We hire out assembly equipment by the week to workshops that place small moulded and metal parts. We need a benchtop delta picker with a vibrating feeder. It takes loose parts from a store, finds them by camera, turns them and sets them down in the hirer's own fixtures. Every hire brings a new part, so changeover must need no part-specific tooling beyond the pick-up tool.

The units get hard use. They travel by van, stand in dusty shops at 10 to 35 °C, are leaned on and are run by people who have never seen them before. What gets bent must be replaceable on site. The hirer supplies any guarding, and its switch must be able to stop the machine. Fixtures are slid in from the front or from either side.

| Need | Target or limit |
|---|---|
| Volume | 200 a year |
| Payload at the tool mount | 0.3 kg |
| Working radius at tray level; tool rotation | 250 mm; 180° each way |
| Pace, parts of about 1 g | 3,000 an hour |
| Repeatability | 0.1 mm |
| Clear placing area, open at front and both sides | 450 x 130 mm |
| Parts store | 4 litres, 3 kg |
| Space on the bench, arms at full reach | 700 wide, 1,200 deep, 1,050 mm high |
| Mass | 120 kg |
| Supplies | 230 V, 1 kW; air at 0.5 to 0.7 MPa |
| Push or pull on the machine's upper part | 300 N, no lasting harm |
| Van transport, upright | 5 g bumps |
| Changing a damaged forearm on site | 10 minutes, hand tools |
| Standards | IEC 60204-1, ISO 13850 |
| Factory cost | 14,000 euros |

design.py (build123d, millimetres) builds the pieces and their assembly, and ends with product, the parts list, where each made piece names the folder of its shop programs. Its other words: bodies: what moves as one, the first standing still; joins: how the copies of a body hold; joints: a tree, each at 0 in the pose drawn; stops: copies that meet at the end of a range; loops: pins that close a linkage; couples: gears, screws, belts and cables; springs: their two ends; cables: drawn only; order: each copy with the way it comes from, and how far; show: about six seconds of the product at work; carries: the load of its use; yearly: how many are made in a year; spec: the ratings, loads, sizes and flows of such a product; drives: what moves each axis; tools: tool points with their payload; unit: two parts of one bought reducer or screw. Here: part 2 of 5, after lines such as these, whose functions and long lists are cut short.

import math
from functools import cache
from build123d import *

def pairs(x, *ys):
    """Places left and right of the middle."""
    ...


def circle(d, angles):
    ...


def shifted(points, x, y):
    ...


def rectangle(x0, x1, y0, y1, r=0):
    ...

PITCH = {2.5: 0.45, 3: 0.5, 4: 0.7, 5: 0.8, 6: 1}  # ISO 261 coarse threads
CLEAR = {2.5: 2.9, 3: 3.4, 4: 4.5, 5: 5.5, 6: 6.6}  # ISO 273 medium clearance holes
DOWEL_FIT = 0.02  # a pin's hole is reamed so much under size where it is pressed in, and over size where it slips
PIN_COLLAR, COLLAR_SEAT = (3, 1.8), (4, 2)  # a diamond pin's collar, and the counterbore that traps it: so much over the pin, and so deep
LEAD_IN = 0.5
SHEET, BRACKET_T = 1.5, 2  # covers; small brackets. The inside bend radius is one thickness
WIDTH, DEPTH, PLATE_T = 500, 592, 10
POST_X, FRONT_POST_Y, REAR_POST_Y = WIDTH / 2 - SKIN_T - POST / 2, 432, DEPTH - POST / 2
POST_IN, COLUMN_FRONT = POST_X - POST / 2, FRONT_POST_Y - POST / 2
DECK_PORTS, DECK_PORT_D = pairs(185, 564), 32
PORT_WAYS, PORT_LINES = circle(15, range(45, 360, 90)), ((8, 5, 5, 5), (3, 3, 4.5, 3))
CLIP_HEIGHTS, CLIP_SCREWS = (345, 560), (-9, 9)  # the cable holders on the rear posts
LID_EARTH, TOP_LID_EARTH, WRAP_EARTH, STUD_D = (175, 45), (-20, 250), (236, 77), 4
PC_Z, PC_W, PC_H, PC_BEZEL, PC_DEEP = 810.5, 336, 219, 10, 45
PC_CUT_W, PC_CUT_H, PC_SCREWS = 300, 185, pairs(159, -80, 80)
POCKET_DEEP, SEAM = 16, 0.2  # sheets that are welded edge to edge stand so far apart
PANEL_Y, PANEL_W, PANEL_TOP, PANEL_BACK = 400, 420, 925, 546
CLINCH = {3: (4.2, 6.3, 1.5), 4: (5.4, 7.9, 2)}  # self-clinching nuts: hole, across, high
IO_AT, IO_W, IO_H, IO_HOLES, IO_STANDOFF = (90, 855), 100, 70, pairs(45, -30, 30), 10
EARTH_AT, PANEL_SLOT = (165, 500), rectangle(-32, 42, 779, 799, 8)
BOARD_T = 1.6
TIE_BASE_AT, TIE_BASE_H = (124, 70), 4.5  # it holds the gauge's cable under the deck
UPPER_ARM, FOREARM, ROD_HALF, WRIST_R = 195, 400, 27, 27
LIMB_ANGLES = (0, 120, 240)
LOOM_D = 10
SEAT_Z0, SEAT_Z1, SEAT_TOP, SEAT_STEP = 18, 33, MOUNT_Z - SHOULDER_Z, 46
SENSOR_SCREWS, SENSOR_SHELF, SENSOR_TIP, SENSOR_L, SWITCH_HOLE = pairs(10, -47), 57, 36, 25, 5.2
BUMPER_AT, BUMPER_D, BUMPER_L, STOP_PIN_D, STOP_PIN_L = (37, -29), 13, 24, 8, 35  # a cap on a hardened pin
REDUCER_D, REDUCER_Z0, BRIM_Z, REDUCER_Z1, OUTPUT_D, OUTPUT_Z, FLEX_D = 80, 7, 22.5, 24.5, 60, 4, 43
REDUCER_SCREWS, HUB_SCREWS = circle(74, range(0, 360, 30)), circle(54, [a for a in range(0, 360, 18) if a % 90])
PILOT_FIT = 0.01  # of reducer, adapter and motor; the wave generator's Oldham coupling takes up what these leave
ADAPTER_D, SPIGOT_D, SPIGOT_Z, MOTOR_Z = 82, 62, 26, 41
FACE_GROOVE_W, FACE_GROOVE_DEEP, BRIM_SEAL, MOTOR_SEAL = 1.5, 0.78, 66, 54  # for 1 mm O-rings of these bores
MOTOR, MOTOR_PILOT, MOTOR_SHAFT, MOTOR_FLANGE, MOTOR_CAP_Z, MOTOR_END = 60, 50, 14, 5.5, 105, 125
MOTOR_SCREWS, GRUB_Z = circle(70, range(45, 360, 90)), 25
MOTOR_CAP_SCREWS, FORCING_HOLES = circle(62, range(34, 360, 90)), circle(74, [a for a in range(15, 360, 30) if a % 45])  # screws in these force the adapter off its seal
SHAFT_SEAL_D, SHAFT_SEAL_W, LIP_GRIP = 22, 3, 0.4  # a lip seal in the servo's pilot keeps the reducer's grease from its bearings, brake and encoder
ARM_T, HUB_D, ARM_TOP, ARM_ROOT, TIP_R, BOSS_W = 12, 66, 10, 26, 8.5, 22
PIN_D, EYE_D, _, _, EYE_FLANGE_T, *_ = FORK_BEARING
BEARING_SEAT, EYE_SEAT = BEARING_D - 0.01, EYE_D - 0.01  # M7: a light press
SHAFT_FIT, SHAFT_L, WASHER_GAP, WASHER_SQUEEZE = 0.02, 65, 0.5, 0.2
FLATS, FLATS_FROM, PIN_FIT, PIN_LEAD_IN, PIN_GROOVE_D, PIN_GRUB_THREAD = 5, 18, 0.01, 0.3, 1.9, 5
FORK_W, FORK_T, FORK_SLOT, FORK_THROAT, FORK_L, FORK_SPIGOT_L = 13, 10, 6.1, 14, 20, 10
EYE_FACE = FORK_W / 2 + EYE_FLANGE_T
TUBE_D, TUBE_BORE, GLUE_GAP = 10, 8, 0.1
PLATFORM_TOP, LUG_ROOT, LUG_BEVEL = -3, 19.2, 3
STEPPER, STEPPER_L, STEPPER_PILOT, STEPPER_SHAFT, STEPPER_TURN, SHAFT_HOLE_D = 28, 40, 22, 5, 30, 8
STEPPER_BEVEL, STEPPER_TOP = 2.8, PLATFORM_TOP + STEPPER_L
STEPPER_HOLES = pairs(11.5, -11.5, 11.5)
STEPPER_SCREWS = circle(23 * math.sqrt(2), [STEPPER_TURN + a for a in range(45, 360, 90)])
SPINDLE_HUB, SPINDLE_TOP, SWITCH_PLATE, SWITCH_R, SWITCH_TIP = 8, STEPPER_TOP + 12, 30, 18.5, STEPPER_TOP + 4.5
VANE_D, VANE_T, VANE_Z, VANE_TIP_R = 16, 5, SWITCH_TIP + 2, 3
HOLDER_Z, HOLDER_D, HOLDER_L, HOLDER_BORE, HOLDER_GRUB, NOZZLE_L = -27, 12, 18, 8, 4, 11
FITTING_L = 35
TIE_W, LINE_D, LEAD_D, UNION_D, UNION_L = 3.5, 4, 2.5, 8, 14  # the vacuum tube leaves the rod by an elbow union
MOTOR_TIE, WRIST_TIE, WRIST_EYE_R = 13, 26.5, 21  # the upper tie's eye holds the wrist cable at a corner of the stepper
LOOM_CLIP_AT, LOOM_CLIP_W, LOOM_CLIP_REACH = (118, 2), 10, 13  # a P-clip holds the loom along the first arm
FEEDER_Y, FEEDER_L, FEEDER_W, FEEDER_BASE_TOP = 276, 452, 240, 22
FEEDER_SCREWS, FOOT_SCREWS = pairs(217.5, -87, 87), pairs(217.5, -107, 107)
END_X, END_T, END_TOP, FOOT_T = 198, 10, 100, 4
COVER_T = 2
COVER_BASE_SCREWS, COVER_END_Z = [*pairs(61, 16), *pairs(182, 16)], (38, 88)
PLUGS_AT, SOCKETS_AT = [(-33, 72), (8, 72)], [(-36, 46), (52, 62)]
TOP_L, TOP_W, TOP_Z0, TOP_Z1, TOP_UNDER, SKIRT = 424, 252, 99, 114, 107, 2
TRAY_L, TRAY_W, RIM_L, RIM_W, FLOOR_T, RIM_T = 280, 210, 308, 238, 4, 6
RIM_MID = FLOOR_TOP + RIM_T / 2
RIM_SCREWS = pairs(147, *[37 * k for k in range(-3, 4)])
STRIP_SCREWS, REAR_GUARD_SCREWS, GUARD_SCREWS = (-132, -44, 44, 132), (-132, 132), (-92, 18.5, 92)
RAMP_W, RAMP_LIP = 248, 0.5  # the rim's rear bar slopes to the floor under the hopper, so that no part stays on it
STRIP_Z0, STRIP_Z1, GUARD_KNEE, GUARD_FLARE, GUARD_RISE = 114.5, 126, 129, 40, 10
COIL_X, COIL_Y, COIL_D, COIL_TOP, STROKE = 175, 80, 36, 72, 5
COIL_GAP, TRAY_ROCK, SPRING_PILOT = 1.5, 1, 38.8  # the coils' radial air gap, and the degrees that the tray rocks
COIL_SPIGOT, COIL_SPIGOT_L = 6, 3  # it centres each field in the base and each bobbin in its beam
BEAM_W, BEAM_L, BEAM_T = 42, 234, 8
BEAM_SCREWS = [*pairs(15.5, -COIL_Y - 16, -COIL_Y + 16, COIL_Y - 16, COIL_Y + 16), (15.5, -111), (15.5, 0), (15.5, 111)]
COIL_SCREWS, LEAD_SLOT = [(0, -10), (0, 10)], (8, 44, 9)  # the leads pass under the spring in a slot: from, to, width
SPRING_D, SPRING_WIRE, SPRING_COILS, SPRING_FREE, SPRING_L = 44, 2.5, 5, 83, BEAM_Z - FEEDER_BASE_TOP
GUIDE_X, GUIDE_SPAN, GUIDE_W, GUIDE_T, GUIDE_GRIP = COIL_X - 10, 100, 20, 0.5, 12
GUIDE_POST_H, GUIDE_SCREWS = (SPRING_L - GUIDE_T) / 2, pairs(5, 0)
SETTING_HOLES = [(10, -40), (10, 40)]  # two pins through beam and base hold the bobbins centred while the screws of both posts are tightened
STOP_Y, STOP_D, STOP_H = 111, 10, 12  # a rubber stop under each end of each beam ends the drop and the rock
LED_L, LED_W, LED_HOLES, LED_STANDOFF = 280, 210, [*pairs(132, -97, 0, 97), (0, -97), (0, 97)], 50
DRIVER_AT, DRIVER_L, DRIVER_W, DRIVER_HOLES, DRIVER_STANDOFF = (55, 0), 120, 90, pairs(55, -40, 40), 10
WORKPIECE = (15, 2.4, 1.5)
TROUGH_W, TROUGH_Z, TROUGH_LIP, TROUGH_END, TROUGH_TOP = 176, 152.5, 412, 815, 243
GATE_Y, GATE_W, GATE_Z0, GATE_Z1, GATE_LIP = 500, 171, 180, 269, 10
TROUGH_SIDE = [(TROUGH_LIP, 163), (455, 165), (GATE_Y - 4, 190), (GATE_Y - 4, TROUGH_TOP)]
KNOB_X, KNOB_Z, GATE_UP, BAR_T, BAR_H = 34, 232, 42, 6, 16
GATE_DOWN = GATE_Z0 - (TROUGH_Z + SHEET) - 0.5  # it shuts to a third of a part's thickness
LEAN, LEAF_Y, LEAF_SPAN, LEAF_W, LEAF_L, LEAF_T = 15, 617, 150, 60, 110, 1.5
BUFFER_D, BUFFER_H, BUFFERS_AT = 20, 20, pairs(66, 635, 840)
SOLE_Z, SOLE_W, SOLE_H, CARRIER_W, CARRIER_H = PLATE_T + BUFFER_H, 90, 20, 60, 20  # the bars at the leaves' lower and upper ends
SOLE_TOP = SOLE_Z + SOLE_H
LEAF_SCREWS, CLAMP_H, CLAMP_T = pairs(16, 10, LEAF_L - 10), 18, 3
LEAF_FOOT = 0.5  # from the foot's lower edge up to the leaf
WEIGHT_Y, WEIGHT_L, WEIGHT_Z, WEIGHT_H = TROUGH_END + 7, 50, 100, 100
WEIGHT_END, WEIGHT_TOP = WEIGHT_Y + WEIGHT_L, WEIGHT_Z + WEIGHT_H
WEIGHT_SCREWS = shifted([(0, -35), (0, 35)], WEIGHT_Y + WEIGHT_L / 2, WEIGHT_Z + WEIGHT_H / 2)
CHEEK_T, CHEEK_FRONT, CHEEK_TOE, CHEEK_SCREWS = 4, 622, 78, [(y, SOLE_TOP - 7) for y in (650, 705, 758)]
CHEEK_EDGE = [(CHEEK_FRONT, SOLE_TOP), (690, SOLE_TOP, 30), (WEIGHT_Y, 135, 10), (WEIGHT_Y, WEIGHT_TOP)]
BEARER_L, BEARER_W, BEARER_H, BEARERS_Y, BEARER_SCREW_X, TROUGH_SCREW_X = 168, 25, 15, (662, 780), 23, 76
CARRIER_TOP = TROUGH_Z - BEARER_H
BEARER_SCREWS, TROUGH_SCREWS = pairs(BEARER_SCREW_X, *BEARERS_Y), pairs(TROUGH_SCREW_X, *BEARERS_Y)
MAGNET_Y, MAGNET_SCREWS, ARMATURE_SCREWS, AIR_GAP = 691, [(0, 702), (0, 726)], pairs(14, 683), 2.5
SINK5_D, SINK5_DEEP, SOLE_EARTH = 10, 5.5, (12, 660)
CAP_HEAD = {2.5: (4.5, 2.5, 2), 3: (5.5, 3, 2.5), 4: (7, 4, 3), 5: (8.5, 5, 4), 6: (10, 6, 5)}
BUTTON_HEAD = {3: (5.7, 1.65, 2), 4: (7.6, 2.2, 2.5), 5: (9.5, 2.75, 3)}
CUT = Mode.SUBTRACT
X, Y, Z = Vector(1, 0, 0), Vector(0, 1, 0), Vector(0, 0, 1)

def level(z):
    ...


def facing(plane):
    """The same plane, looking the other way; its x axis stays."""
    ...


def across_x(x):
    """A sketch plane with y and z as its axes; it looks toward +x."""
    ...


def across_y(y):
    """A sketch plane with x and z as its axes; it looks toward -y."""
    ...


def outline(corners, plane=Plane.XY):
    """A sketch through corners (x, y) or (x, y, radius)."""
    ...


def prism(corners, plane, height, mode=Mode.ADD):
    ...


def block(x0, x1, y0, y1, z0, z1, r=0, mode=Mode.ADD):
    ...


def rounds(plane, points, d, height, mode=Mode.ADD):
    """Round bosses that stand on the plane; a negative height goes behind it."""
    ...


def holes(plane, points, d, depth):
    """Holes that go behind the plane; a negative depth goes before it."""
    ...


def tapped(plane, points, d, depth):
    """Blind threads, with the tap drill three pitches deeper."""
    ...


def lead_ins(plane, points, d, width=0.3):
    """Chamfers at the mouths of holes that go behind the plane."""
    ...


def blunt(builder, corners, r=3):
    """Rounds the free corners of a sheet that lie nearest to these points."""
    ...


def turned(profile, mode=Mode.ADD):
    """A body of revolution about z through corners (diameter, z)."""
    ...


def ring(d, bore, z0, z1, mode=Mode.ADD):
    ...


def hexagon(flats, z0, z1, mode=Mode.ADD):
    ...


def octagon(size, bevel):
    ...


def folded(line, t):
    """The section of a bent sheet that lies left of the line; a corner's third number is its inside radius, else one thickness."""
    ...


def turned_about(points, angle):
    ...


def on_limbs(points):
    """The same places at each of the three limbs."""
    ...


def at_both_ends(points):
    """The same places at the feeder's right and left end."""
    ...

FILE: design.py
def fork_slot():
    s = FORK_SLOT / 2
    return [(-FORK_T, -s), (FORK_THROAT, -s, 2.6), (FORK_THROAT, s, 2.6), (-FORK_T, s)]


@cache
def make_fork():
    h = FORK_T / 2
    with BuildPart() as p:
        with BuildSketch(across_y(0)):
            Circle(h)
            Rectangle(FORK_L, FORK_T, align=(Align.MIN, Align.CENTER))
        extrude(amount=FORK_W / 2, both=True)
        prism(fork_slot(), level(-h), FORK_T, CUT)
        holes(across_y(-FORK_W / 2), [(0, 0)], EYE_SEAT, FORK_W)
        for mouth in (across_y(-FORK_W / 2), facing(across_y(FORK_W / 2))):
            lead_ins(mouth, [(0, 0)], EYE_SEAT)
        rounds(across_x(FORK_L), [(0, 0)], TUBE_BORE - GLUE_GAP, FORK_SPIGOT_L)
        chamfer(p.edges().sort_by(Axis.X)[-1], LEAD_IN)
    return p.part


def platform_plan():
    h, out = BOSS_W / 2, WRIST_R + TIP_R
    return on_limbs([(LUG_ROOT, -h, 2.6), (out, -h), (out, h), (LUG_ROOT, h, 2.6)])


def motor_seat():
    """What is cleared between the lugs."""
    return on_limbs([(WRIST_R - TIP_R, side * (BOSS_W / 2 + 8), 5.5) for side in (-1, 1)])


def lug_faces():
    """For each lug of the platform, its two sides, looking outward; x runs out along the lug."""
    return [[Plane(Rot(0, 0, a) * side.location) for side in (across_y(-BOSS_W / 2), facing(across_y(BOSS_W / 2)))] for a in LIMB_ANGLES]


PILOT_DEEP = 2.2


@cache
def make_platform():
    out, r, b = WRIST_R + TIP_R, TIP_R, LUG_BEVEL
    with BuildPart() as p:
        prism(platform_plan(), level(-r), 2 * r)
        prism(motor_seat(), level(PLATFORM_TOP), 2 * r, CUT)
        for near, far in lug_faces():
            for side in (-1, 1):
                prism([(out - b, side * r), (out, side * r), (out, side * (r - b))], near, -BOSS_W, CUT)
            holes(near, [(WRIST_R, 0)], BEARING_SEAT, BOSS_W)
            for mouth in (near, far):
                lead_ins(mouth, [(WRIST_R, 0)], BEARING_SEAT)
        holes(level(PLATFORM_TOP), [(0, 0)], STEPPER_PILOT, PILOT_DEEP)
        lead_ins(level(PLATFORM_TOP), [(0, 0)], STEPPER_PILOT)
        holes(level(PLATFORM_TOP), [(0, 0)], SHAFT_HOLE_D, r)
        holes(level(PLATFORM_TOP), STEPPER_SCREWS, CLEAR[2.5], r)
    return p.part


@cache
def make_switch_plate():
    h, ear = SWITCH_PLATE / 2, SWITCH_R + 4.5
    with BuildPart() as p:
        prism([(h, -h, 2), (h, h, 2), (-h, h, 2), (-ear, 4, 4), (-ear, -4, 4), (-h, -h, 2)], level(0), SHEET)
        holes(level(SHEET), [(0, 0)], SPINDLE_HUB + 2, SHEET)
        holes(level(SHEET), STEPPER_HOLES, CLEAR[2.5], SHEET)
        holes(level(SHEET), [(-SWITCH_R, 0)], SWITCH_HOLE, SHEET)
    return p.part


@cache
def make_home_flag():
    with BuildPart() as p:
        with BuildSketch():
            Circle(VANE_D / 2)
            with Locations((-SWITCH_R / 2, 0)):
                SlotCenterToCenter(SWITCH_R, 2 * VANE_TIP_R)
        extrude(amount=VANE_T)
        holes(level(VANE_T), [(0, 0)], SPINDLE_HUB + DOWEL_FIT, VANE_T)
        lead_ins(facing(level(0)), [(0, 0)], SPINDLE_HUB + DOWEL_FIT, LEAD_IN)
        holes(level(VANE_T), [(-SWITCH_R, 0)], 3, VANE_T)
        holes(across_x(VANE_D / 2), [(0, VANE_T / 2)], 3, VANE_D / 2)
    return p.part


HOLDER, NOZZLE_THREAD = [(HOLDER_D - 1, 0), (HOLDER_D, -0.5), (HOLDER_D, -11), (8, -HOLDER_L)], 6


@cache
def make_nozzle_holder():
    with BuildPart() as p:
        turned([(0, 0), *HOLDER, (0, -HOLDER_L)])
        holes(level(0), [(0, 0)], STEPPER_SHAFT, HOLDER_BORE + 1)
        lead_ins(level(0), [(0, 0)], STEPPER_SHAFT)
        holes(level(0), [(0, 0)], 5 - PITCH[5], HOLDER_L)
        holes(level(-HOLDER_L), [(0, 0)], 5, -NOZZLE_THREAD)
        holes(across_x(HOLDER_D / 2), [(0, -HOLDER_GRUB)], 3, HOLDER_D / 2)
    return p.part


# ================================================================ feeder
COILS_AT = pairs(COIL_X, -COIL_Y, COIL_Y)
FIELD_SCREWS = [q for at in COILS_AT for q in shifted(COIL_SCREWS, *at)]
TOP_SCREWS = [(side * (COIL_X + x), y) for side in (-1, 1) for x, y in BEAM_SCREWS]
STANDOFF_HOLES = LED_HOLES + shifted(DRIVER_HOLES, *DRIVER_AT)
TRAY_STOPS, BASE_SETTING_HOLES = pairs(COIL_X, -STOP_Y, STOP_Y), at_both_ends(shifted(SETTING_HOLES, COIL_X, 0))
BASE_POST_SCREWS, BEAM_POST_SCREWS = at_both_ends(shifted(GUIDE_SCREWS, GUIDE_X, GUIDE_SPAN / 2)), shifted(GUIDE_SCREWS, GUIDE_X - COIL_X, -GUIDE_SPAN / 2)
LEAD_SLOTS = [rectangle(*[x - math.copysign(r, x) for r in LEAD_SLOT[:2]], y - LEAD_SLOT[2] / 2, y + LEAD_SLOT[2] / 2, 4) for x, y in COILS_AT]
SINK4_D, SINK4_DEEP, SIDE_THREAD = 8, 4.5, 9  # counterbore for M4; depth of the threads in edges


@cache
def make_feeder_base():
    t, top = FEEDER_BASE_TOP - PLATE_T, level(FEEDER_BASE_TOP)
    with BuildPart() as p:
        block(-FEEDER_L / 2, FEEDER_L / 2, -FEEDER_W / 2, FEEDER_W / 2, PLATE_T, FEEDER_BASE_TOP, 5)
        holes(top, FEEDER_SCREWS, CLEAR[6], t)
        holes(top, FOOT_SCREWS + TRAY_STOPS, 4, t)
        holes(top, STANDOFF_HOLES, 3, t)
        holes(top, FIELD_SCREWS + BASE_POST_SCREWS, CLEAR[4], t)
        holes(level(PLATE_T), FIELD_SCREWS + BASE_POST_SCREWS, SINK4_D, -SINK4_DEEP)
        holes(top, COILS_AT + BASE_SETTING_HOLES, COIL_SPIGOT, t)
        lead_ins(top, COILS_AT + BASE_SETTING_HOLES, COIL_SPIGOT, LEAD_IN)
        for slot in LEAD_SLOTS:
            prism(slot, top, -t, CUT)
        for side in (-1, 1):
            tapped(across_y(side * FEEDER_W / 2), COVER_BASE_SCREWS, 4, -side * SIDE_THREAD)
    return p.part


def end_plate():
    h, foot = FEEDER_W / 2, FEEDER_BASE_TOP + FOOT_T
    block(END_X, END_X + END_T, -h, h, FEEDER_BASE_TOP, END_TOP)
    block(END_X, FEEDER_L / 2, -h, h, FEEDER_BASE_TOP, foot)
    holes(level(foot), [q for q in FEEDER_SCREWS if q[0] > 0], CLEAR[6], FOOT_T)
    holes(level(foot), [q for q in FOOT_SCREWS if q[0] > 0], CLEAR[4], FOOT_T)
    for side in (-1, 1):
        tapped(across_y(side * h), [(END_X + END_T / 2, z) for z in COVER_END_Z], 4, -side * SIDE_THREAD)


@cache
def make_blind_end():
    with BuildPart() as p:
        end_plate()
    return p.part


@cache
def make_socket_end():
    with BuildPart() as p:
        end_plate()
        holes(across_x(END_X + END_T), PLUGS_AT + SOCKETS_AT, 16, END_T)  # M16 x 1
    return p.part


COVER_SCREWS = COVER_BASE_SCREWS + pairs(END_X + END_T / 2, *COVER_END_Z)


@cache
def make_feeder_cover():
    with BuildPart() as p:
        block(-END_X - END_T, END_X + END_T, PLATE_T + 0.5, END_TOP, 0, COVER_T, 1)
        holes(level(COVER_T), COVER_SCREWS, CLEAR[4], COVER_T)
    return p.part


@cache
def make_top_plate():
    a, b, top = TOP_L / 2, TOP_W / 2, level(TOP_Z1)
    with BuildPart() as p:
        block(-a, a, -b, b, TOP_Z0, TOP_Z1, 3)
        block(-a + SKIRT, a - SKIRT, -b + SKIRT, b - SKIRT, TOP_Z0, TOP_UNDER, 3.2, CUT)
        block(-TRAY_L / 2, TRAY_L / 2, -TRAY_W / 2, TRAY_W / 2, TOP_Z0, TOP_Z1, 6, CUT)
        holes(top, TOP_SCREWS, CLEAR[3], TOP_Z1 - TOP_UNDER)
        holes(top, RIM_SCREWS, 3, TOP_Z1 - TOP_UNDER)
    return p.part


BOBBINS_AT = [(0, -COIL_Y), (0, COIL_Y)]
BOBBIN_SCREWS = [q for at in BOBBINS_AT for q in shifted(COIL_SCREWS, *at)]


@cache
def make_coil_beam():
    with BuildPart() as p:
        block(-BEAM_W / 2, BEAM_W / 2, -BEAM_L / 2, BEAM_L / 2, 0, BEAM_T, 3)
        holes(level(BEAM_T), BEAM_SCREWS, 3, BEAM_T)
        holes(level(BEAM_T), BOBBIN_SCREWS + BEAM_POST_SCREWS, CLEAR[4], BEAM_T)
        holes(level(BEAM_T), BOBBIN_SCREWS + BEAM_POST_SCREWS, SINK4_D, SINK4_DEEP)
        holes(level(BEAM_T), BOBBINS_AT + SETTING_HOLES, COIL_SPIGOT, BEAM_T)
        lead_ins(facing(level(0)), BOBBINS_AT, COIL_SPIGOT, LEAD_IN)
    return p.part


@cache
def make_tray_spring():
    with BuildPart() as p:
        ring(SPRING_D, SPRING_D - 2 * SPRING_WIRE, 0, SPRING_L)
    return p.part


GUIDE_THREAD = 10


@cache
def make_guide_leaf():
    end = (GUIDE_SPAN + GUIDE_GRIP) / 2
    with BuildPart() as p:
        block(-GUIDE_W / 2, GUIDE_W / 2, -end, end, 0, GUIDE_T, 1)
        holes(level(GUIDE_T), at_both_ends(shifted(GUIDE_SCREWS, 0, GUIDE_SPAN / 2)), CLEAR[4], GUIDE_T)
    return p.part


@cache
def make_guide_post():
    with BuildPart() as p:
        block(-GUIDE_W / 2, GUIDE_W / 2, -GUIDE_GRIP / 2, GUIDE_GRIP / 2, 0, GUIDE_POST_H)
        tapped(level(GUIDE_POST_H), GUIDE_SCREWS, 4, GUIDE_THREAD)
        tapped(level(0), GUIDE_SCREWS, 4, -GUIDE_THREAD)
    return p.part


@cache
def make_guide_clamp():
    with BuildPart() as p:
        block(-GUIDE_W / 2, GUIDE_W / 2, -GUIDE_GRIP / 2, GUIDE_GRIP / 2, 0, CLAMP_T, 1)
        holes(level(CLAMP_T), GUIDE_SCREWS, CLEAR[4], CLAMP_T)
    return p.part


@cache
def make_tray_floor():
    with BuildPart() as p:
        block(-RIM_L / 2, RIM_L / 2, -RIM_W / 2, RIM_W / 2, 0, FLOOR_T, 2)
        holes(level(FLOOR_T), RIM_SCREWS, 4, FLOOR_T)
    return p.part


RIM_THREAD, RIM_BAR = 7, (RIM_W - TRAY_W) / 2


@cache
def make_tray_rim():
    with BuildPart() as p:
        block(-RIM_L / 2, RIM_L / 2, -RIM_W / 2, RIM_W / 2, 0, RIM_T, 2)
        block(-TRAY_L / 2, TRAY_L / 2, -TRAY_W / 2, TRAY_W / 2, 0, RIM_T, 3, CUT)
        holes(level(RIM_T), RIM_SCREWS, CLEAR[3], RIM_T)
        prism([(TRAY_W / 2, RAMP_LIP), (RIM_W / 2, RIM_T), (TRAY_W / 2, RIM_T)], across_x(-RAMP_W / 2), RAMP_W, CUT)
        for side, places in ((-1, STRIP_SCREWS), (1, REAR_GUARD_SCREWS)):
            tapped(across_y(side * RIM_W / 2), [(x, RIM_T / 2) for x in places], 3, -side * RIM_THREAD)
        tapped(across_x(-RIM_L / 2), [(y, RIM_T / 2) for y in GUARD_SCREWS], 3, -RIM_THREAD)
    return p.part


@cache
def make_front_strip():
    with BuildPart() as p:
        block(-RIM_L / 2, RIM_L / 2, STRIP_Z0, STRIP_Z1, 0, COVER_T, 1)
        holes(level(COVER_T), [(x, RIM_MID) for x in STRIP_SCREWS], CLEAR[3], COVER_T)
    return p.part


def guard(p, x0, x1, screws):
    """A leg on the rim's outside, with a flare that catches parts which jump out."""
    tip = (GUARD_FLARE, GUARD_KNEE + GUARD_FLARE * math.tan(math.radians(GUARD_RISE)))
    prism(folded([tip, (0, GUARD_KNEE), (0, STRIP_Z0)], SHEET), across_x(x0), x1 - x0)
    blunt(p, [(x, *q) for x in (x0, x1) for q in (tip, (0, STRIP_Z0))])
    holes(across_y(0), [(x, RIM_MID) for x in screws], CLEAR[3], SHEET)


@cache
def make_rear_guard():
    with BuildPart() as p:
        guard(p, -RIM_L / 2 - GUARD_FLARE, RIM_L / 2 + 6, REAR_GUARD_SCREWS)
    return p.part


@cache
def make_left_guard():
    with BuildPart() as p:
        guard(p, -RIM_W / 2 - COVER_T, RIM_W / 2 - 0.5, GUARD_SCREWS)
    return p.part


def bare_board(length, width, screws):
    block(-length / 2, length / 2, -width / 2, width / 2, 0, BOARD_T)
    holes(level(BOARD_T), screws, 3.2, BOARD_T)


@cache
def make_led_board():
    with BuildPart() as p:
        bare_board(LED_L, LED_W, LED_HOLES)
    return p.part


@cache
def make_driver_board():
    with BuildPart() as p:
        bare_board(DRIVER_L, DRIVER_W, DRIVER_HOLES)
    return p.part


@cache
def make_output_board():
    with BuildPart() as p:
        bare_board(IO_W, IO_H, IO_HOLES)
    return p.part


# ================================================================ hopper
@cache
def make_trough():
    h, bend, floor = TROUGH_W / 2, 2 * SHEET, TROUGH_Z + SHEET
    with BuildPart() as p:
        prism(folded([(-h, TROUGH_TOP), (-h, TROUGH_Z), (h, TROUGH_Z), (h, TROUGH_TOP)], SHEET), across_y(TROUGH_END - bend), TROUGH_END - bend - TROUGH_LIP)
        prism([*TROUGH_SIDE, (TROUGH_LIP, TROUGH_TOP)], across_x(-h), TROUGH_W, CUT)
        blunt(p, [(side * h, *q) for side in (-1, 1) for q in (TROUGH_SIDE[0], TROUGH_SIDE[-1])])
        prism(folded([(TROUGH_END - 2 * bend, TROUGH_Z), (TROUGH_END, TROUGH_Z), (TROUGH_END, TROUGH_TOP)], SHEET), across_x(bend - h), TROUGH_W - 2 * bend)
        # The walls meet edge to edge at the two rear corners, which are TIG welded shut.
        for side in (-1, 1):
            block(side * (h - SHEET), side * h, TROUGH_END - bend, TROUGH_END - SHEET - SEAM, TROUGH_Z + bend + SEAM, TROUGH_TOP)
            block(side * (h - bend), side * (h - SHEET - SEAM), TROUGH_END - SHEET, TROUGH_END, TROUGH_Z + bend + SEAM, TROUGH_TOP)
        holes(level(floor), TROUGH_SCREWS, CLEAR[5], SHEET)
    return p.part


@cache
def make_gate_bar():
    with BuildPart() as p:
        block(SHEET - TROUGH_W / 2, TROUGH_W / 2 - SHEET, -BAR_H / 2, BAR_H / 2, 0, BAR_T)
        holes(level(BAR_T), pairs(KNOB_X, 0), 5, BAR_T)
    return p.part


@cache
def make_gate():
    with BuildPart() as p:
        prism(folded([(GATE_LIP, GATE_Z1), (-SHEET, GATE_Z1), (-SHEET, GATE_Z0)], SHEET), across_x(-GATE_W / 2), GATE_W)
        blunt(p, [(side * GATE_W / 2, *q) for side in (-1, 1) for q in ((GATE_LIP, GATE_Z1), (0, GATE_Z0))])
        with BuildSketch(across_y(0)):
            with Locations(*pairs(KNOB_X, KNOB_Z + (GATE_DOWN - GATE_UP) / 2)):
                SlotOverall(GATE_DOWN + GATE_UP + 5, CLEAR[5], rotation=90)
        extrude(amount=SHEET, mode=CUT)
    return p.part


SLANT = math.tan(math.radians(LEAN))
UP_LEAF = Vector(0, math.sin(math.radians(LEAN)), math.cos(math.radians(LEAN)))
# The faces that the two leaves lie on; they look away from the blocks.
LEAF_SEATS = [Plane(Vector(0, LEAF_Y + k * LEAF_SPAN, SOLE_Z) + UP_LEAF * LEAF_FOOT, x_dir=way * X, z_dir=(way * X).cross(UP_LEAF)) for k, way in ((0, 1), (1, -1))]
LEAF_THREAD, BEARER_THREAD, CHEEK_THREAD = 11, 12, 14


def leaning_bar(z0, width, height, screws):
    """Flat bar, sawn at the leaves' lean, with their threads in both ends."""
    y0, y1 = (LEAF_Y + (z - SOLE_Z) * SLANT for z in (z0, z0 + height))
    prism([(y0, z0), (y0 + LEAF_SPAN, z0), (y1 + LEAF_SPAN, z0 + height), (y1, z0 + height)], across_x(-width / 2), width)
    for seat in LEAF_SEATS:
        tapped(seat, screws, 5, LEAF_THREAD)


@cache
def make_vibrator_foot():
    top = level(SOLE_TOP)
    with BuildPart() as p:
        leaning_bar(SOLE_Z, SOLE_W, SOLE_H, LEAF_SCREWS[:2])
        for side in (-1, 1):
            tapped(across_x(side * SOLE_W / 2), CHEEK_SCREWS, 5, side * CHEEK_THREAD)
        tapped(top, [SOLE_EARTH], 4, SIDE_THREAD)
        holes(top, MAGNET_SCREWS, CLEAR[5], SOLE_H)
        holes(level(SOLE_Z), MAGNET_SCREWS, SINK5_D, -SINK5_DEEP)
    return p.part


@cache
def make_counterweight():
    with BuildPart() as p:
        block(-SOLE_W / 2, SOLE_W / 2, WEIGHT_Y, WEIGHT_END, WEIGHT_Z, WEIGHT_TOP)
        for side in (-1, 1):
            tapped(across_x(side * SOLE_W / 2), WEIGHT_SCREWS, 6, side * CHEEK_THREAD)
    return p.part


def cheek():
    """An upright that ties the counterweight to the foot, with a flange that stands on two buffers."""
    inside = across_x(SOLE_W / 2)
    prism(folded([(SOLE_W / 2, WEIGHT_TOP), (SOLE_W / 2, SOLE_Z), (CHEEK_TOE, SOLE_Z)], CHEEK_T), across_y(WEIGHT_END), WEIGHT_END - CHEEK_FRONT)
    prism([*CHEEK_EDGE, (CHEEK_FRONT, WEIGHT_TOP)], inside, CHEEK_T, CUT)
    holes(inside, CHEEK_SCREWS, CLEAR[5], -CHEEK_T)
    holes(inside, WEIGHT_SCREWS, CLEAR[6], -CHEEK_T)
    holes(level(SOLE_Z), BUFFERS_AT[1::2], CLEAR[6], -CHEEK_T)


@cache
def make_right_cheek():
    with BuildPart() as p:
        cheek()
    return p.part


@cache
def make_left_cheek():
    with BuildPart() as p:
        cheek()
        mirror(about=Plane.YZ, mode=Mode.REPLACE)
    return p.part


@cache
def make_carrier():
    top = level(CARRIER_TOP)
    with BuildPart() as p:
        leaning_bar(CARRIER_TOP - CARRIER_H, CARRIER_W, CARRIER_H, LEAF_SCREWS[2:])
        tapped(top, BEARER_SCREWS, 5, BEARER_THREAD)
        holes(top, ARMATURE_SCREWS, CLEAR[4], CARRIER_H)
        holes(top, ARMATURE_SCREWS, SINK4_D, SINK4_DEEP)
    return p.part


@cache
def make_bearer():
    top = level(BEARER_H)
    with BuildPart() as p:
        block(-BEARER_L / 2, BEARER_L / 2, -BEARER_W / 2, BEARER_W / 2, 0, BEARER_H)
        holes(top, pairs(BEARER_SCREW_X, 0), CLEAR[5], BEARER_H)
        holes(top, pairs(BEARER_SCREW_X, 0), SINK5_D, SINK5_DEEP)
        holes(top, pairs(TROUGH_SCREW_X, 0), 5, BEARER_H)
    return p.part


@cache
def make_leaf_spring():
    with BuildPart() as p:
        block(-LEAF_W / 2, LEAF_W / 2, 0, LEAF_L, 0, LEAF_T, 2)
        holes(level(LEAF_T), LEAF_SCREWS, CLEAR[5], LEAF_T)
    return p.part


@cache
def make_leaf_clamp():
    with BuildPart() as p:
        block(-LEAF_W / 2, LEAF_W / 2, -CLAMP_H / 2, CLAMP_H / 2, 0, CLAMP_T, 2)
        holes(level(CLAMP_T), [(x, 0) for x, _ in LEAF_SCREWS[:2]], CLEAR[5], CLAMP_T)
    return p.part


# ================================================================ bought: fasteners and bearings
@cache
def make_screw(standard, d, length):
    lead = 0.12 * d
    shank = [(0, -length), (d - 2 * lead, -length), (d, lead - length), (d, 0)]
    with BuildPart() as p:
        if standard == "ISO4026":
            high, key = 0, d / 2
            turned([*shank, (0, 0)])
        elif standard == "ISO4762":
            across, high, key = CAP_HEAD[d]
            turned([*shank, (across, 0), (across, 0.9 * high), (0.9 * across, high), (0, high)])
        else:
            across, high, key = BUTTON_HEAD[d]
            turned([*shank, (across, 0), (across, 0.15 * high), (0.88 * across, 0.45 * high), (0.68 * across, 0.8 * high), (0.48 * across, high), (0, high)])
        hexagon(key, high - 0.45 * d, high, CUT)
    return p.part


UNIT_SCREW = (4, 1)  # the head of a screw that comes in a bought unit: across, and how deep it is sunk


@cache
def make_screw_head():
    d, sunk = UNIT_SCREW
    with BuildPart() as p:
        ring(d, 0, -sunk, 0.8)
        fillet(p.edges().sort_by(Axis.Z)[-1], 0.6)
        hexagon(1.5, -0.2, 0.8, CUT)
    return p.part


@cache
def make_dowel(d, length):
    with BuildPart() as p:
        turned([(0, 0), (0.8 * d, 0), (d, 0.1 * d), (d, length - 0.1 * d), (0.8 * d, length), (0, length)])
    return p.part


@cache
def make_diamond_pin(d, length, foot):
    """It is pressed in up to its collar. Beyond its round foot it is relieved to two lands, so that it gives way along x."""
    (over, t), shoulder = PIN_COLLAR, foot - COLLAR_SEAT[1]
    with BuildPart() as p:
        add(make_dowel(d, length))
        ring(d + over, 0, shoulder, shoulder + t)
        for side in (-1, 1):
            prism([(side * x * d, y * d) for x, y in ((0.125, 0.5), (0.4, 0), (0.125, -0.5), (1, -0.5), (1, 0.5))], level(foot), length, CUT)
    return p.part


@cache
def make_nut(d, flats, high):
    with BuildPart() as p:
        hexagon(flats, 0, high)
        holes(level(high), [(0, 0)], d, high)
    return p.part


@cache
def make_clinch_nut(d):
    shank, across, high = CLINCH[d]
    with BuildPart() as p:
        turned([(d, -0.9), (shank, -0.9), (shank, 0), (across, 0), (across, high), (d, high)])
    return p.part


@cache
def make_earth_stud():
    with BuildPart() as p:
        turned([(0, 0), (STUD_D, 0), (STUD_D, 11.5), (3.1, 12), (0, 12)])
    return p.part


LUG_SHEET, LUG_END = 0.8, 16


@cache
def make_earth_lug():
    with BuildPart() as p:
        ring(8, 4.3, 0, LUG_SHEET)
        block(-2, 2, 3, LUG_END, 0, LUG_SHEET)
        rounds(across_y(LUG_END), [(0, 2.2)], 4, 9)
    return p.part


def cable_tie(loop):
    """A band round a sketch, with its head."""
    with BuildSketch() as band:
        add(loop)
        offset(amount=1)
        add(loop, mode=CUT)
    extrude(band.sketch, amount=TIE_W)
    head = loop.bounding_box().max
    block(-2.5, 2.5, head.Y + 0.5, head.Y + 4, -0.5, TIE_W + 0.5)


@cache
def make_rod_tie(d):
    """Round a rod and what lies on it."""
    apart = (TUBE_D + d) / 2
    slope = math.degrees(math.asin((TUBE_D - d) / 2 / apart))
    with BuildSketch() as loop:
        Circle(TUBE_D / 2)
        Polygon(*circle(TUBE_D, (-slope, 180 + slope)), *shifted(circle(d, (180 + slope, -slope)), 0, -apart), align=None)
        with Locations((0, -apart)):
            Circle(d / 2)
    with BuildPart() as p:
        cable_tie(loop.sketch)
    return p.part


@cache
def make_motor_tie():
    corners = octagon(STEPPER, STEPPER_BEVEL)
    loop = outline([*corners[:4], *[(-STEPPER / 2 - LEAD_D, y, 1) for y in (1.5, -1.5)], *corners[4:]])
    with BuildPart() as p:
        cable_tie(loop)
    return p.part


@cache
def make_wrist_tie():
    loop, eye = outline(octagon(STEPPER, STEPPER_BEVEL)), Plane(Rot(0, 0, 45) * across_y(TIE_W / 2).location)
    with BuildPart() as p:
        cable_tie(loop)
        rounds(eye, [(WRIST_EYE_R, TIE_W / 2)], LINE_D + 2, TIE_W)
        holes(eye, [(WRIST_EYE_R, TIE_W / 2)], LINE_D, -TIE_W)
    return p.part


@cache
def make_round_tie(d):
    with BuildSketch() as loop:
        Circle(d / 2)
    with BuildPart() as p:
        cable_tie(loop.sketch)
    return p.part


CLIP_EYE = (LOOM_CLIP_REACH, LOOM_D / 2 + 1)


@cache
def make_loom_clip():
    h = LOOM_CLIP_W / 2
    with BuildPart() as p:
        prism([(-h, -h, 4), (h, -h, 4), (h, LOOM_CLIP_REACH), (-h, LOOM_CLIP_REACH)], level(0), 2)
        rounds(across_x(-h), [CLIP_EYE], LOOM_D + 2, LOOM_CLIP_W)
        holes(across_x(h), [CLIP_EYE], LOOM_D - 0.5, LOOM_CLIP_W)  # it squeezes the loom
        holes(level(2), [(0, 0)], CLEAR[3], 2)
    return p.part


@cache
def make_tie_base():
    """An adhesive pad, with a loop along x."""
    with BuildPart() as p:
        block(-10, 10, -10, 10, 0, 2, 1.5)
        rounds(across_x(-2), [(0, TIE_BASE_H)], 7, 4)
        holes(across_x(2), [(0, TIE_BASE_H)], 4, 4)
    return p.part


@cache
def make_grommet(d, length, ways):
    with BuildPart() as p:
        turned([(0, 0), (d, 0), (d, length), (d + 3, length), (d + 3, length + 2), (0, length + 2)])
        for x, y, bore in ways:
            holes(level(0), [(x, y)], bore, -length - 2)
    return p.part


def make_port_grommet(lines):
    return make_grommet(DECK_PORT_D, PLATE_T, tuple((*at, d) for at, d in zip(PORT_WAYS, lines)))


@cache
def make_slot_grommet():
    (x0, z0, r), _, (x1, z1, _), _ = PANEL_SLOT
    grown, face = lambda w: rectangle(x0 - w, x1 + w, z0 - w, z1 + w, r + w), across_y(PANEL_Y)
    with BuildPart() as p:
        prism(grown(0), face, -BRACKET_T - 1)
        prism(grown(2), face, 1.5)
        prism(grown(-1.5), face.offset(1.5), -5, CUT)
    return p.part

@cache
def make_cable_holder():
    foot = POST_IN - DECK_PORTS[1][0]
    with BuildPart() as p:
        ring(29, 26, -3, 3)
        block(14, foot, 0, 6, -3, 3)
        block(foot - 3, foot, -1, 14, -14, 14)
        holes(across_x(foot), [(REAR_POST_Y - DECK_PORTS[1][1], z) for z in CLIP_SCREWS], CLEAR[3], 3)
    return p.part


@cache
def make_standoff(length, d=3, flats=5.5):
    with BuildPart() as p:
        hexagon(flats, 0, length)
        ring(d, 0, -5, 0)
        holes(level(length), [(0, 0)], d, 6)
    return p.part


@cache
def make_e_clip(groove, d, t):
    mouth = [(0, 0.41 * groove), (0.32 * groove, 0.41 * groove), (0.55 * d, 0.27 * d)]
    with BuildPart() as p:
        ring(d, groove, 0, t)
        prism([(x, -y) for x, y in mouth] + mouth[::-1], level(0), t, CUT)
    return p.part


@cache
def make_o_ring(bore, cord):
    with BuildPart() as p:
        Torus((bore + cord) / 2, cord / 2)
    return p.part


@cache
def make_bearing_outer(size):
    """From the seat's face at z = 0 inward, with the flange outside."""
    _, d, w, flange, t, land, row = size
    with BuildPart() as p:
        turned([(land + 0.2, t - w), (d - 0.4, t - w), (d, t - w + 0.2), (d, 0), (flange, 0), (flange, t), (row + 0.6, t), (row + 0.6, t - 0.3), (land + 0.2, t - 0.3)])
        ring(row + 0.1, 0, t - w / 2 - 0.65, t - w / 2 + 0.65, CUT)
    return p.part


@cache
def make_bearing_inner(size):
    bore, _, w, _, t, land, row = size
    with BuildPart() as p:
        ring(land, bore, t - w, t)
        ring(row, bore, t - w / 2 - 0.6, t - w / 2 + 0.6)
    return p.part


@cache
def make_spring_washer(d, bore, t):
    """Drawn free: its crown reaches into the bearing's inner ring at z = 0, and its tips bear on what lies over it."""
    bow = WASHER_GAP + WASHER_SQUEEZE - t
    r = (d**2 / 4 + bow**2) / (2 * bow)
    with BuildPart() as p:
        ring(d, bore, -1, 1)
        rounds(across_x(-d), [(0, r + t - WASHER_SQUEEZE)], 2 * (r + t), 2 * d, Mode.INTERSECT)
        rounds(across_x(-d), [(0, r + t - WASHER_SQUEEZE)], 2 * r, 2 * d, CUT)
    return p.part


@cache
def make_fork_pin():
    """Its head bears on z = 0."""
    d, grip = PIN_D - PIN_FIT, 2 * EYE_FACE + WASHER_GAP
    with BuildPart() as p:
        turned([(0, 1), (5.5, 1), (5.5, 0), (d, 0), (d, -grip), (PIN_GROOVE_D, -grip), (PIN_GROOVE_D, -grip - 0.55), (d, -grip - 0.55), (d, -grip - 1), (d - 0.6, -grip - 1.3), (0, -grip - 1.3)])
    return p.part


@cache
def make_carbon_tube():
    with BuildPart() as p:
        ring(TUBE_D, TUBE_BORE, 0, FOREARM - 2 * FORK_L)
    return p.part


# ================================================================ bought: shoulder drive
ROLLER_D, ROLLER_Z, ROLLER = 64, 13, 2.4  # the crossed rollers' pitch circle, and half their diagonal
OLDHAM_D, OLDHAM_BORE, OLDHAM_Z = 30, 22.6, (17, 19.5)  # the disc between the wave generator and its hub


@cache
def make_reducer_ring():
    d = ROLLER_D
    with BuildPart() as p:
        turned([(d + 0.4, REDUCER_Z0), (REDUCER_D - PILOT_FIT, REDUCER_Z0), (REDUCER_D - PILOT_FIT, BRIM_Z), (d + 0.4, BRIM_Z), (d + 0.4, ROLLER_Z + ROLLER - 0.2), (d + 2 * ROLLER, ROLLER_Z), (d + 0.4, ROLLER_Z - ROLLER + 0.2)])
        holes(level(BRIM_Z), REDUCER_SCREWS, 3, 7)
    return p.part


@cache
def make_crossed_rollers():
    r = ROLLER - 0.05
    with BuildPart() as p:
        turned([(ROLLER_D - 2 * r, ROLLER_Z), (ROLLER_D, ROLLER_Z - r), (ROLLER_D + 2 * r, ROLLER_Z), (ROLLER_D, ROLLER_Z + r)])
    return p.part


@cache
def make_circular_spline():
    d, top = ROLLER_D - 0.4, BRIM_Z - 1
    with BuildPart() as p:
        turned([(FLEX_D + 0.1, OUTPUT_Z), (OUTPUT_D - 0.02, OUTPUT_Z), (OUTPUT_D - 0.02, REDUCER_Z0), (d, REDUCER_Z0), (d, ROLLER_Z - ROLLER + 0.2), (ROLLER_D - 2 * ROLLER, ROLLER_Z),
                (d, ROLLER_Z + ROLLER - 0.2), (d, top), (FLEX_D + 0.1, top)])
        ring(47.6, 44.8, OUTPUT_Z, OUTPUT_Z + FACE_GROOVE_DEEP, CUT)
        holes(level(OUTPUT_Z), HUB_SCREWS, 3, -7)
    return p.part


@cache
def make_flexspline():
    with BuildPart() as p:
        turned([(FLEX_D - 0.8, 9), (FLEX_D, 9), (FLEX_D, REDUCER_Z1 - 0.6), (66, REDUCER_Z1 - 0.6), (66, BRIM_Z), (REDUCER_D - PILOT_FIT, BRIM_Z), (REDUCER_D - PILOT_FIT, REDUCER_Z1), (FLEX_D - 0.8, REDUCER_Z1)])
        holes(level(REDUCER_Z1), REDUCER_SCREWS, 3.5, 2)
    return p.part


@cache
def make_wave_generator():
    with BuildPart() as p:
        ring(FLEX_D - 0.9, OLDHAM_BORE, 11, OLDHAM_Z[0])
        block(-OLDHAM_D / 2, OLDHAM_D / 2, -2, 2, OLDHAM_Z[0] - 2, OLDHAM_Z[0], mode=CUT)
    return p.part


@cache
def make_oldham_disc():
    (z0, z1), r = OLDHAM_Z, OLDHAM_D / 2 - 1
    with BuildPart() as p:
        ring(OLDHAM_D, 0, z0, z1)
        block(-r, r, -1.99, 1.99, z0 - 1.8, z0)
        block(-1.99, 1.99, -r, r, z1, z1 + 1.8)
        ring(OLDHAM_BORE, 0, z0 - 2, z1 + 2, CUT)
    return p.part


@cache
def make_wave_hub():
    z, sleeve = OLDHAM_Z[1], OLDHAM_BORE - 0.6
    with BuildPart() as p:
        turned([(MOTOR_SHAFT, 10), (25, 10), (25, 11), (sleeve, 11), (sleeve, z), (OLDHAM_D, z), (OLDHAM_D, z + 3), (24, z + 3), (24, 28), (MOTOR_SHAFT, 28)])
        for side in (-1, 1):
            block(-2, 2, side * sleeve / 2, side * OLDHAM_D, z, z + 2, mode=CUT)
        block(0, 9.3, -2.5, 2.5, 10, 28, mode=CUT)
        holes(across_x(-12), [(0, GRUB_Z)], 4, -6)
    return p.part


def motor_section(z0, z1, bevel):
    prism(octagon(MOTOR, bevel), level(z0), z1 - z0)


@cache
def make_motor_housing():
    z = MOTOR_Z + MOTOR_FLANGE
    with BuildPart() as p:
        motor_section(z, MOTOR_CAP_Z, 8)
        holes(level(z), MOTOR_SCREWS, 11, z - MOTOR_CAP_Z)
        block(-MOTOR / 2, MOTOR / 2, -MOTOR / 2, MOTOR / 2, MOTOR_Z, z, 6)
        ring(MOTOR_PILOT - PILOT_FIT, 0, MOTOR_Z - 3, MOTOR_Z)
        holes(level(z), MOTOR_SCREWS, 5.5, MOTOR_FLANGE)
        turned([(0, MOTOR_Z - 3), (15, MOTOR_Z - 3), (15, 42), (35, 42), (35, 53), (52, 53), (52, 96), (26, 96), (26, 104), (11, 104), (11, MOTOR_CAP_Z), (0, MOTOR_CAP_Z)], CUT)
        ring(SHAFT_SEAL_D, 0, MOTOR_Z - SHAFT_SEAL_W, MOTOR_Z, CUT)
        block(-11, 11, -44, -29, 60, 86, 2)  # power and brake socket
    return p.part


@cache
def make_motor_shaft_seal():
    """Its lip points to the grease."""
    d, shaft, front, back = SHAFT_SEAL_D, MOTOR_SHAFT, MOTOR_Z - SHAFT_SEAL_W, MOTOR_Z
    with BuildPart() as p:
        turned([(d, front), (d, back), (shaft + 2, back), (shaft - LIP_GRIP, front + 0.8), (shaft + 1, front + 0.3), (shaft + 3, back - 1), (d - 2, back - 1), (d - 2, front)])
    return p.part


@cache
def make_motor_stator():
    with BuildPart() as p:
        ring(52, 31, 55, 80)
    return p.part


@cache
def make_motor_rotor():
    with BuildPart() as p:
        turned([(0, 11), (13, 11), (MOTOR_SHAFT, 11.5), (MOTOR_SHAFT, 42), (14.95, 42), (14.95, 53.1), (18, 53.1), (18, 56), (30, 56), (30, 79), (13, 79), (13, 95.9), (9.95, 95.9), (9.95, 118), (0, 118)])
        block(4, 9, -2.5, 2.5, 12, 27)
    return p.part


@cache
def make_plain_ring(d, bore, z0, z1):
    with BuildPart() as p:
        ring(d, bore, z0, z1)
    return p.part


@cache
def make_motor_cap():
    with BuildPart() as p:
        motor_section(MOTOR_CAP_Z, MOTOR_END, 15)
        chamfer(p.edges().group_by(Axis.Z)[-1], 1)
        rounds(level(MOTOR_CAP_Z), MOTOR_CAP_SCREWS, 7, MOTOR_END - MOTOR_CAP_Z)
        holes(level(MOTOR_END), MOTOR_SCREWS, 9.6, MOTOR_END - MOTOR_CAP_Z)
        ring(48, 0, MOTOR_CAP_Z, MOTOR_END - 2.5, CUT)
        block(-9, 9, -37, -29, MOTOR_CAP_Z + 2, MOTOR_END - 4, 2)  # encoder socket
        holes(level(MOTOR_END), MOTOR_CAP_SCREWS, *UNIT_SCREW)
    return p.part


@cache
def make_bumper():
    bore, deep = STOP_PIN_D + 0.1, STOP_PIN_L - (SEAT_Z1 - SEAT_Z0)
    with BuildPart() as p:
        turned([(bore, 0), (BUMPER_D, 0), (BUMPER_D, BUMPER_L - 2), (BUMPER_D - 4, BUMPER_L), (0, BUMPER_L), (0, deep), (bore, deep)])
    return p.part


# ================================================================ bought: nozzle axis
STACK = (5, 27)  # the laminations, between the two end caps


def stepper_section(z0, z1, bore):
    prism(turned_about(octagon(STEPPER, STEPPER_BEVEL), STEPPER_TURN), level(z0), z1 - z0)
    ring(bore, 0, z0, z1, CUT)


@cache
def make_stepper_flange():
    with BuildPart() as p:
        stepper_section(PLATFORM_TOP, STACK[0], STEPPER_SHAFT + 0.06)
        ring(STEPPER_PILOT - 0.04, STEPPER_SHAFT + 0.06, PLATFORM_TOP - 2, PLATFORM_TOP)
        holes(level(PLATFORM_TOP), STEPPER_SCREWS, 2.5, -3.5)
    return p.part


@cache
def make_stepper_stator():
    with BuildPart() as p:
        stepper_section(*STACK, 15.4)
    return p.part


@cache
def make_stepper_cap():
    with BuildPart() as p:
        stepper_section(STACK[1], STEPPER_TOP, STEPPER_SHAFT + 0.06)
        holes(level(STEPPER_TOP), STEPPER_SCREWS, 2.5, 4.5)
        prism(turned_about(rectangle(-6, 6, 13, 21), STEPPER_TURN), level(STEPPER_TOP - 6), 5.5)  # socket and plug; three of its poles take the home switch's lead
    return p.part


@cache
def make_stepper_rotor():
    d, low = STEPPER_SHAFT - 0.01, HOLDER_Z - HOLDER_BORE
    with BuildPart() as p:
        turned([(3, low), (d, low), (d, STACK[0] + 0.1), (15, STACK[0] + 0.1), (15, STACK[1] - 0.1), (d, STACK[1] - 0.1), (d, STEPPER_TOP + 0.5), (SPINDLE_HUB, STEPPER_TOP + 0.5), (SPINDLE_HUB, SPINDLE_TOP), (5, SPINDLE_TOP), (5, SPINDLE_TOP - 5), (3, SPINDLE_TOP - 5)])
    return p.part


@cache
def make_rotary_fitting():
    with BuildPart() as p:
        hexagon(10, 0, 5)
        turned([(0, -4), (5, -4), (5, 5), (13, 5), (13, 17), (11.5, 18), (11.5, 22), (13, 23), (13, FITTING_L), (0, FITTING_L)])
        ring(2.5, 0, -4, FITTING_L, CUT)
    return p.part


@cache
def make_tube_elbow():
    """The tube comes in along x and leaves along z."""
    with BuildPart() as p:
        rounds(level(-UNION_D / 2), [(0, 0)], UNION_D - 1, UNION_D)
        rounds(across_x(0), [(0, 0)], UNION_D - 2, -UNION_D / 2)
        for mouth in (facing(across_x(-UNION_L)), level(UNION_L)):
            rounds(mouth, [(0, 0)], UNION_D, UNION_D / 2 - UNION_L)
            holes(mouth, [(0, 0)], LINE_D, 9)
        holes(level(UNION_L), [(0, 0)], 3, UNION_L + 2)
        holes(across_x(0), [(0, 0)], 2.5, UNION_L)
    return p.part


@cache
def make_nozzle():
    with BuildPart() as p:
        turned([(2, 4), (5, 4), (5, 0), (6, 0), (6, -1.5), (10, -2), (10, -3.5), (3.4, -4), (3.4, -8), (2.4, -NOZZLE_L), (1.4, -NOZZLE_L)])
    return p.part


# ================================================================ bought: feeder and hopper
WINDING, STOP_STEM, STOP_COLLAR, COLLAR_Z = (29, 24), 5, 12, (35, 38)  # a collar inside the pole ends the rise, and touches nothing before


@cache
def make_coil_field():
    h, (outside, bore), room = COIL_TOP - FEEDER_BASE_TOP, WINDING, 2 * COIL_GAP
    with BuildPart() as p:
        turned([(0, 0), (SPRING_PILOT, 0), (SPRING_PILOT, 4), (COIL_D, 6), (COIL_D, h), (0, h)])
        ring(outside + room, bore - room, 14, h, CUT)
        ring(STOP_STEM + room, 0, COLLAR_Z[0], h, CUT)
        ring(STOP_COLLAR + room, 0, COLLAR_Z[0] - STROKE - 2, COLLAR_Z[1] + STROKE, CUT)
        ring(COIL_SPIGOT - DOWEL_FIT, 0, -COIL_SPIGOT_L, 0)
        holes(level(0), COIL_SCREWS, 4, -7)
    return p.part


@cache
def make_coil_bobbin():
    (outside, bore), (z0, z1), cap = WINDING, COLLAR_Z, SPRING_L - 9
    with BuildPart() as p:
        turned([(0, z0), (STOP_COLLAR, z0), (STOP_COLLAR, z1), (STOP_STEM, z1), (STOP_STEM, cap), (bore, cap), (bore, 25), (outside, 25), (outside, cap), (COIL_D, cap), (COIL_D, SPRING_L - 6),
                (SPRING_PILOT, SPRING_L - 4), (SPRING_PILOT, SPRING_L), (0, SPRING_L)])
        ring(COIL_SPIGOT - DOWEL_FIT, 0, SPRING_L, SPRING_L + COIL_SPIGOT_L)
        holes(level(SPRING_L), COIL_SCREWS, 4, 8)
    return p.part


@cache
def make_tray_stop():
    with BuildPart() as p:
        turned([(0, -5), (4, -5), (4, 0), (STOP_D, 0), (STOP_D, STOP_H), (0, STOP_H)])
        fillet(p.edges().sort_by(Axis.Z)[-1], 1.5)
    return p.part


@cache
def make_round_socket():
    with BuildPart() as p:
        hexagon(19, 0, 3)
        ring(16, 0, -END_T, 11)
    return p.part


@cache
def make_round_plug():
    with BuildPart() as p:
        turned([(16, 3), (20, 3), (20, 18), (17, 18), (17, 32), (13, 35), (13, 41), (0, 41), (0, 11), (16, 11)])
        for z in (6, 9, 12, 15):
            ring(20, 19, z, z + 1, CUT)
    return p.part


@cache
def make_socket_cap():
    with BuildPart() as p:
        turned([(16, 3), (23, 3), (23, 15), (20, 17), (0, 17), (0, 11), (16, 11)])
    return p.part


@cache
def make_cable_marker():
    with BuildPart() as p:
        block(-6.5, 6.5, -4.4, -3.4, -19, 19)
        ring(7.6, 5.6, -3, 3)
    return p.part


@cache
def make_cable_label():
    with BuildPart() as p:
        ring(5.6, 5, -5, 5)
        block(-0.3, 0.3, -34, -2.6, -5, 5)
    return p.part


@cache
def make_workpiece():
    a, b, c = WORKPIECE
    with BuildPart() as p:
        Box(a, b, c, align=(Align.CENTER, Align.CENTER, Align.MIN))
    return p.part


@cache
def make_magnet():
    z = SOLE_TOP
    with BuildPart() as p:
        block(-27, 27, MAGNET_Y, MAGNET_Y + 48, z, z + 60, 2)
        block(-30, 30, MAGNET_Y + 6, MAGNET_Y + 34, z + 16, z + 64, 5)
        holes(level(z), MAGNET_SCREWS, 5, -12)
    return p.part


@cache
def make_armature():
    z = CARRIER_TOP - CARRIER_H
    with BuildPart() as p:
        block(-27, 27, MAGNET_Y - AIR_GAP - 11, MAGNET_Y - AIR_GAP, z - 58, z)
        holes(level(z), ARMATURE_SCREWS, 4, 11)
    return p.part


@cache
def make_hopper_buffer():
    with BuildPart() as p:
        turned([(0, -9), (6, -9), (6, 0), (BUFFER_D, 0), (BUFFER_D, BUFFER_H), (0, BUFFER_H)])
        holes(level(BUFFER_H), [(0, 0)], 6, 7)
    return p.part


@cache
def make_star_knob():
    with BuildPart() as p:
        ring(22, 7, 6, 13)
        holes(level(13), circle(25, range(0, 360, 60)), 7, 7)
    return p.part


@cache
def make_knob_stud():
    with BuildPart() as p:
        turned([(0, -8), (5, -8), (5, 0), (11, 0), (11, 6), (7, 6), (7, 13), (0, 13)])
    return p.part


# ================================================================ bought: controls and electrics; z is out of the face that carries them
@cache
def make_pc_case():
    a, b = PC_W / 2, PC_H / 2
    with BuildPart() as p:
        block(-a, a, -b, b, 0, PC_BEZEL, 5)
        chamfer(p.edges().group_by(Axis.Z)[-1], 1)
        block(4 - a, a - 4, 4 - b, b - 4, PC_BEZEL - 1.5, PC_BEZEL, 2, CUT)
        block(1 - PC_CUT_W / 2, PC_CUT_W / 2 - 1, 1 - PC_CUT_H / 2, PC_CUT_H / 2 - 1, -PC_DEEP, 0, 3)
        holes(level(0), PC_SCREWS, 4, -7.5)
        for side in (-1, 1):
            holes(across_x(side * a), [(-68, 4), (68, 4)], 3.5, side * 0.8)
    return p.part
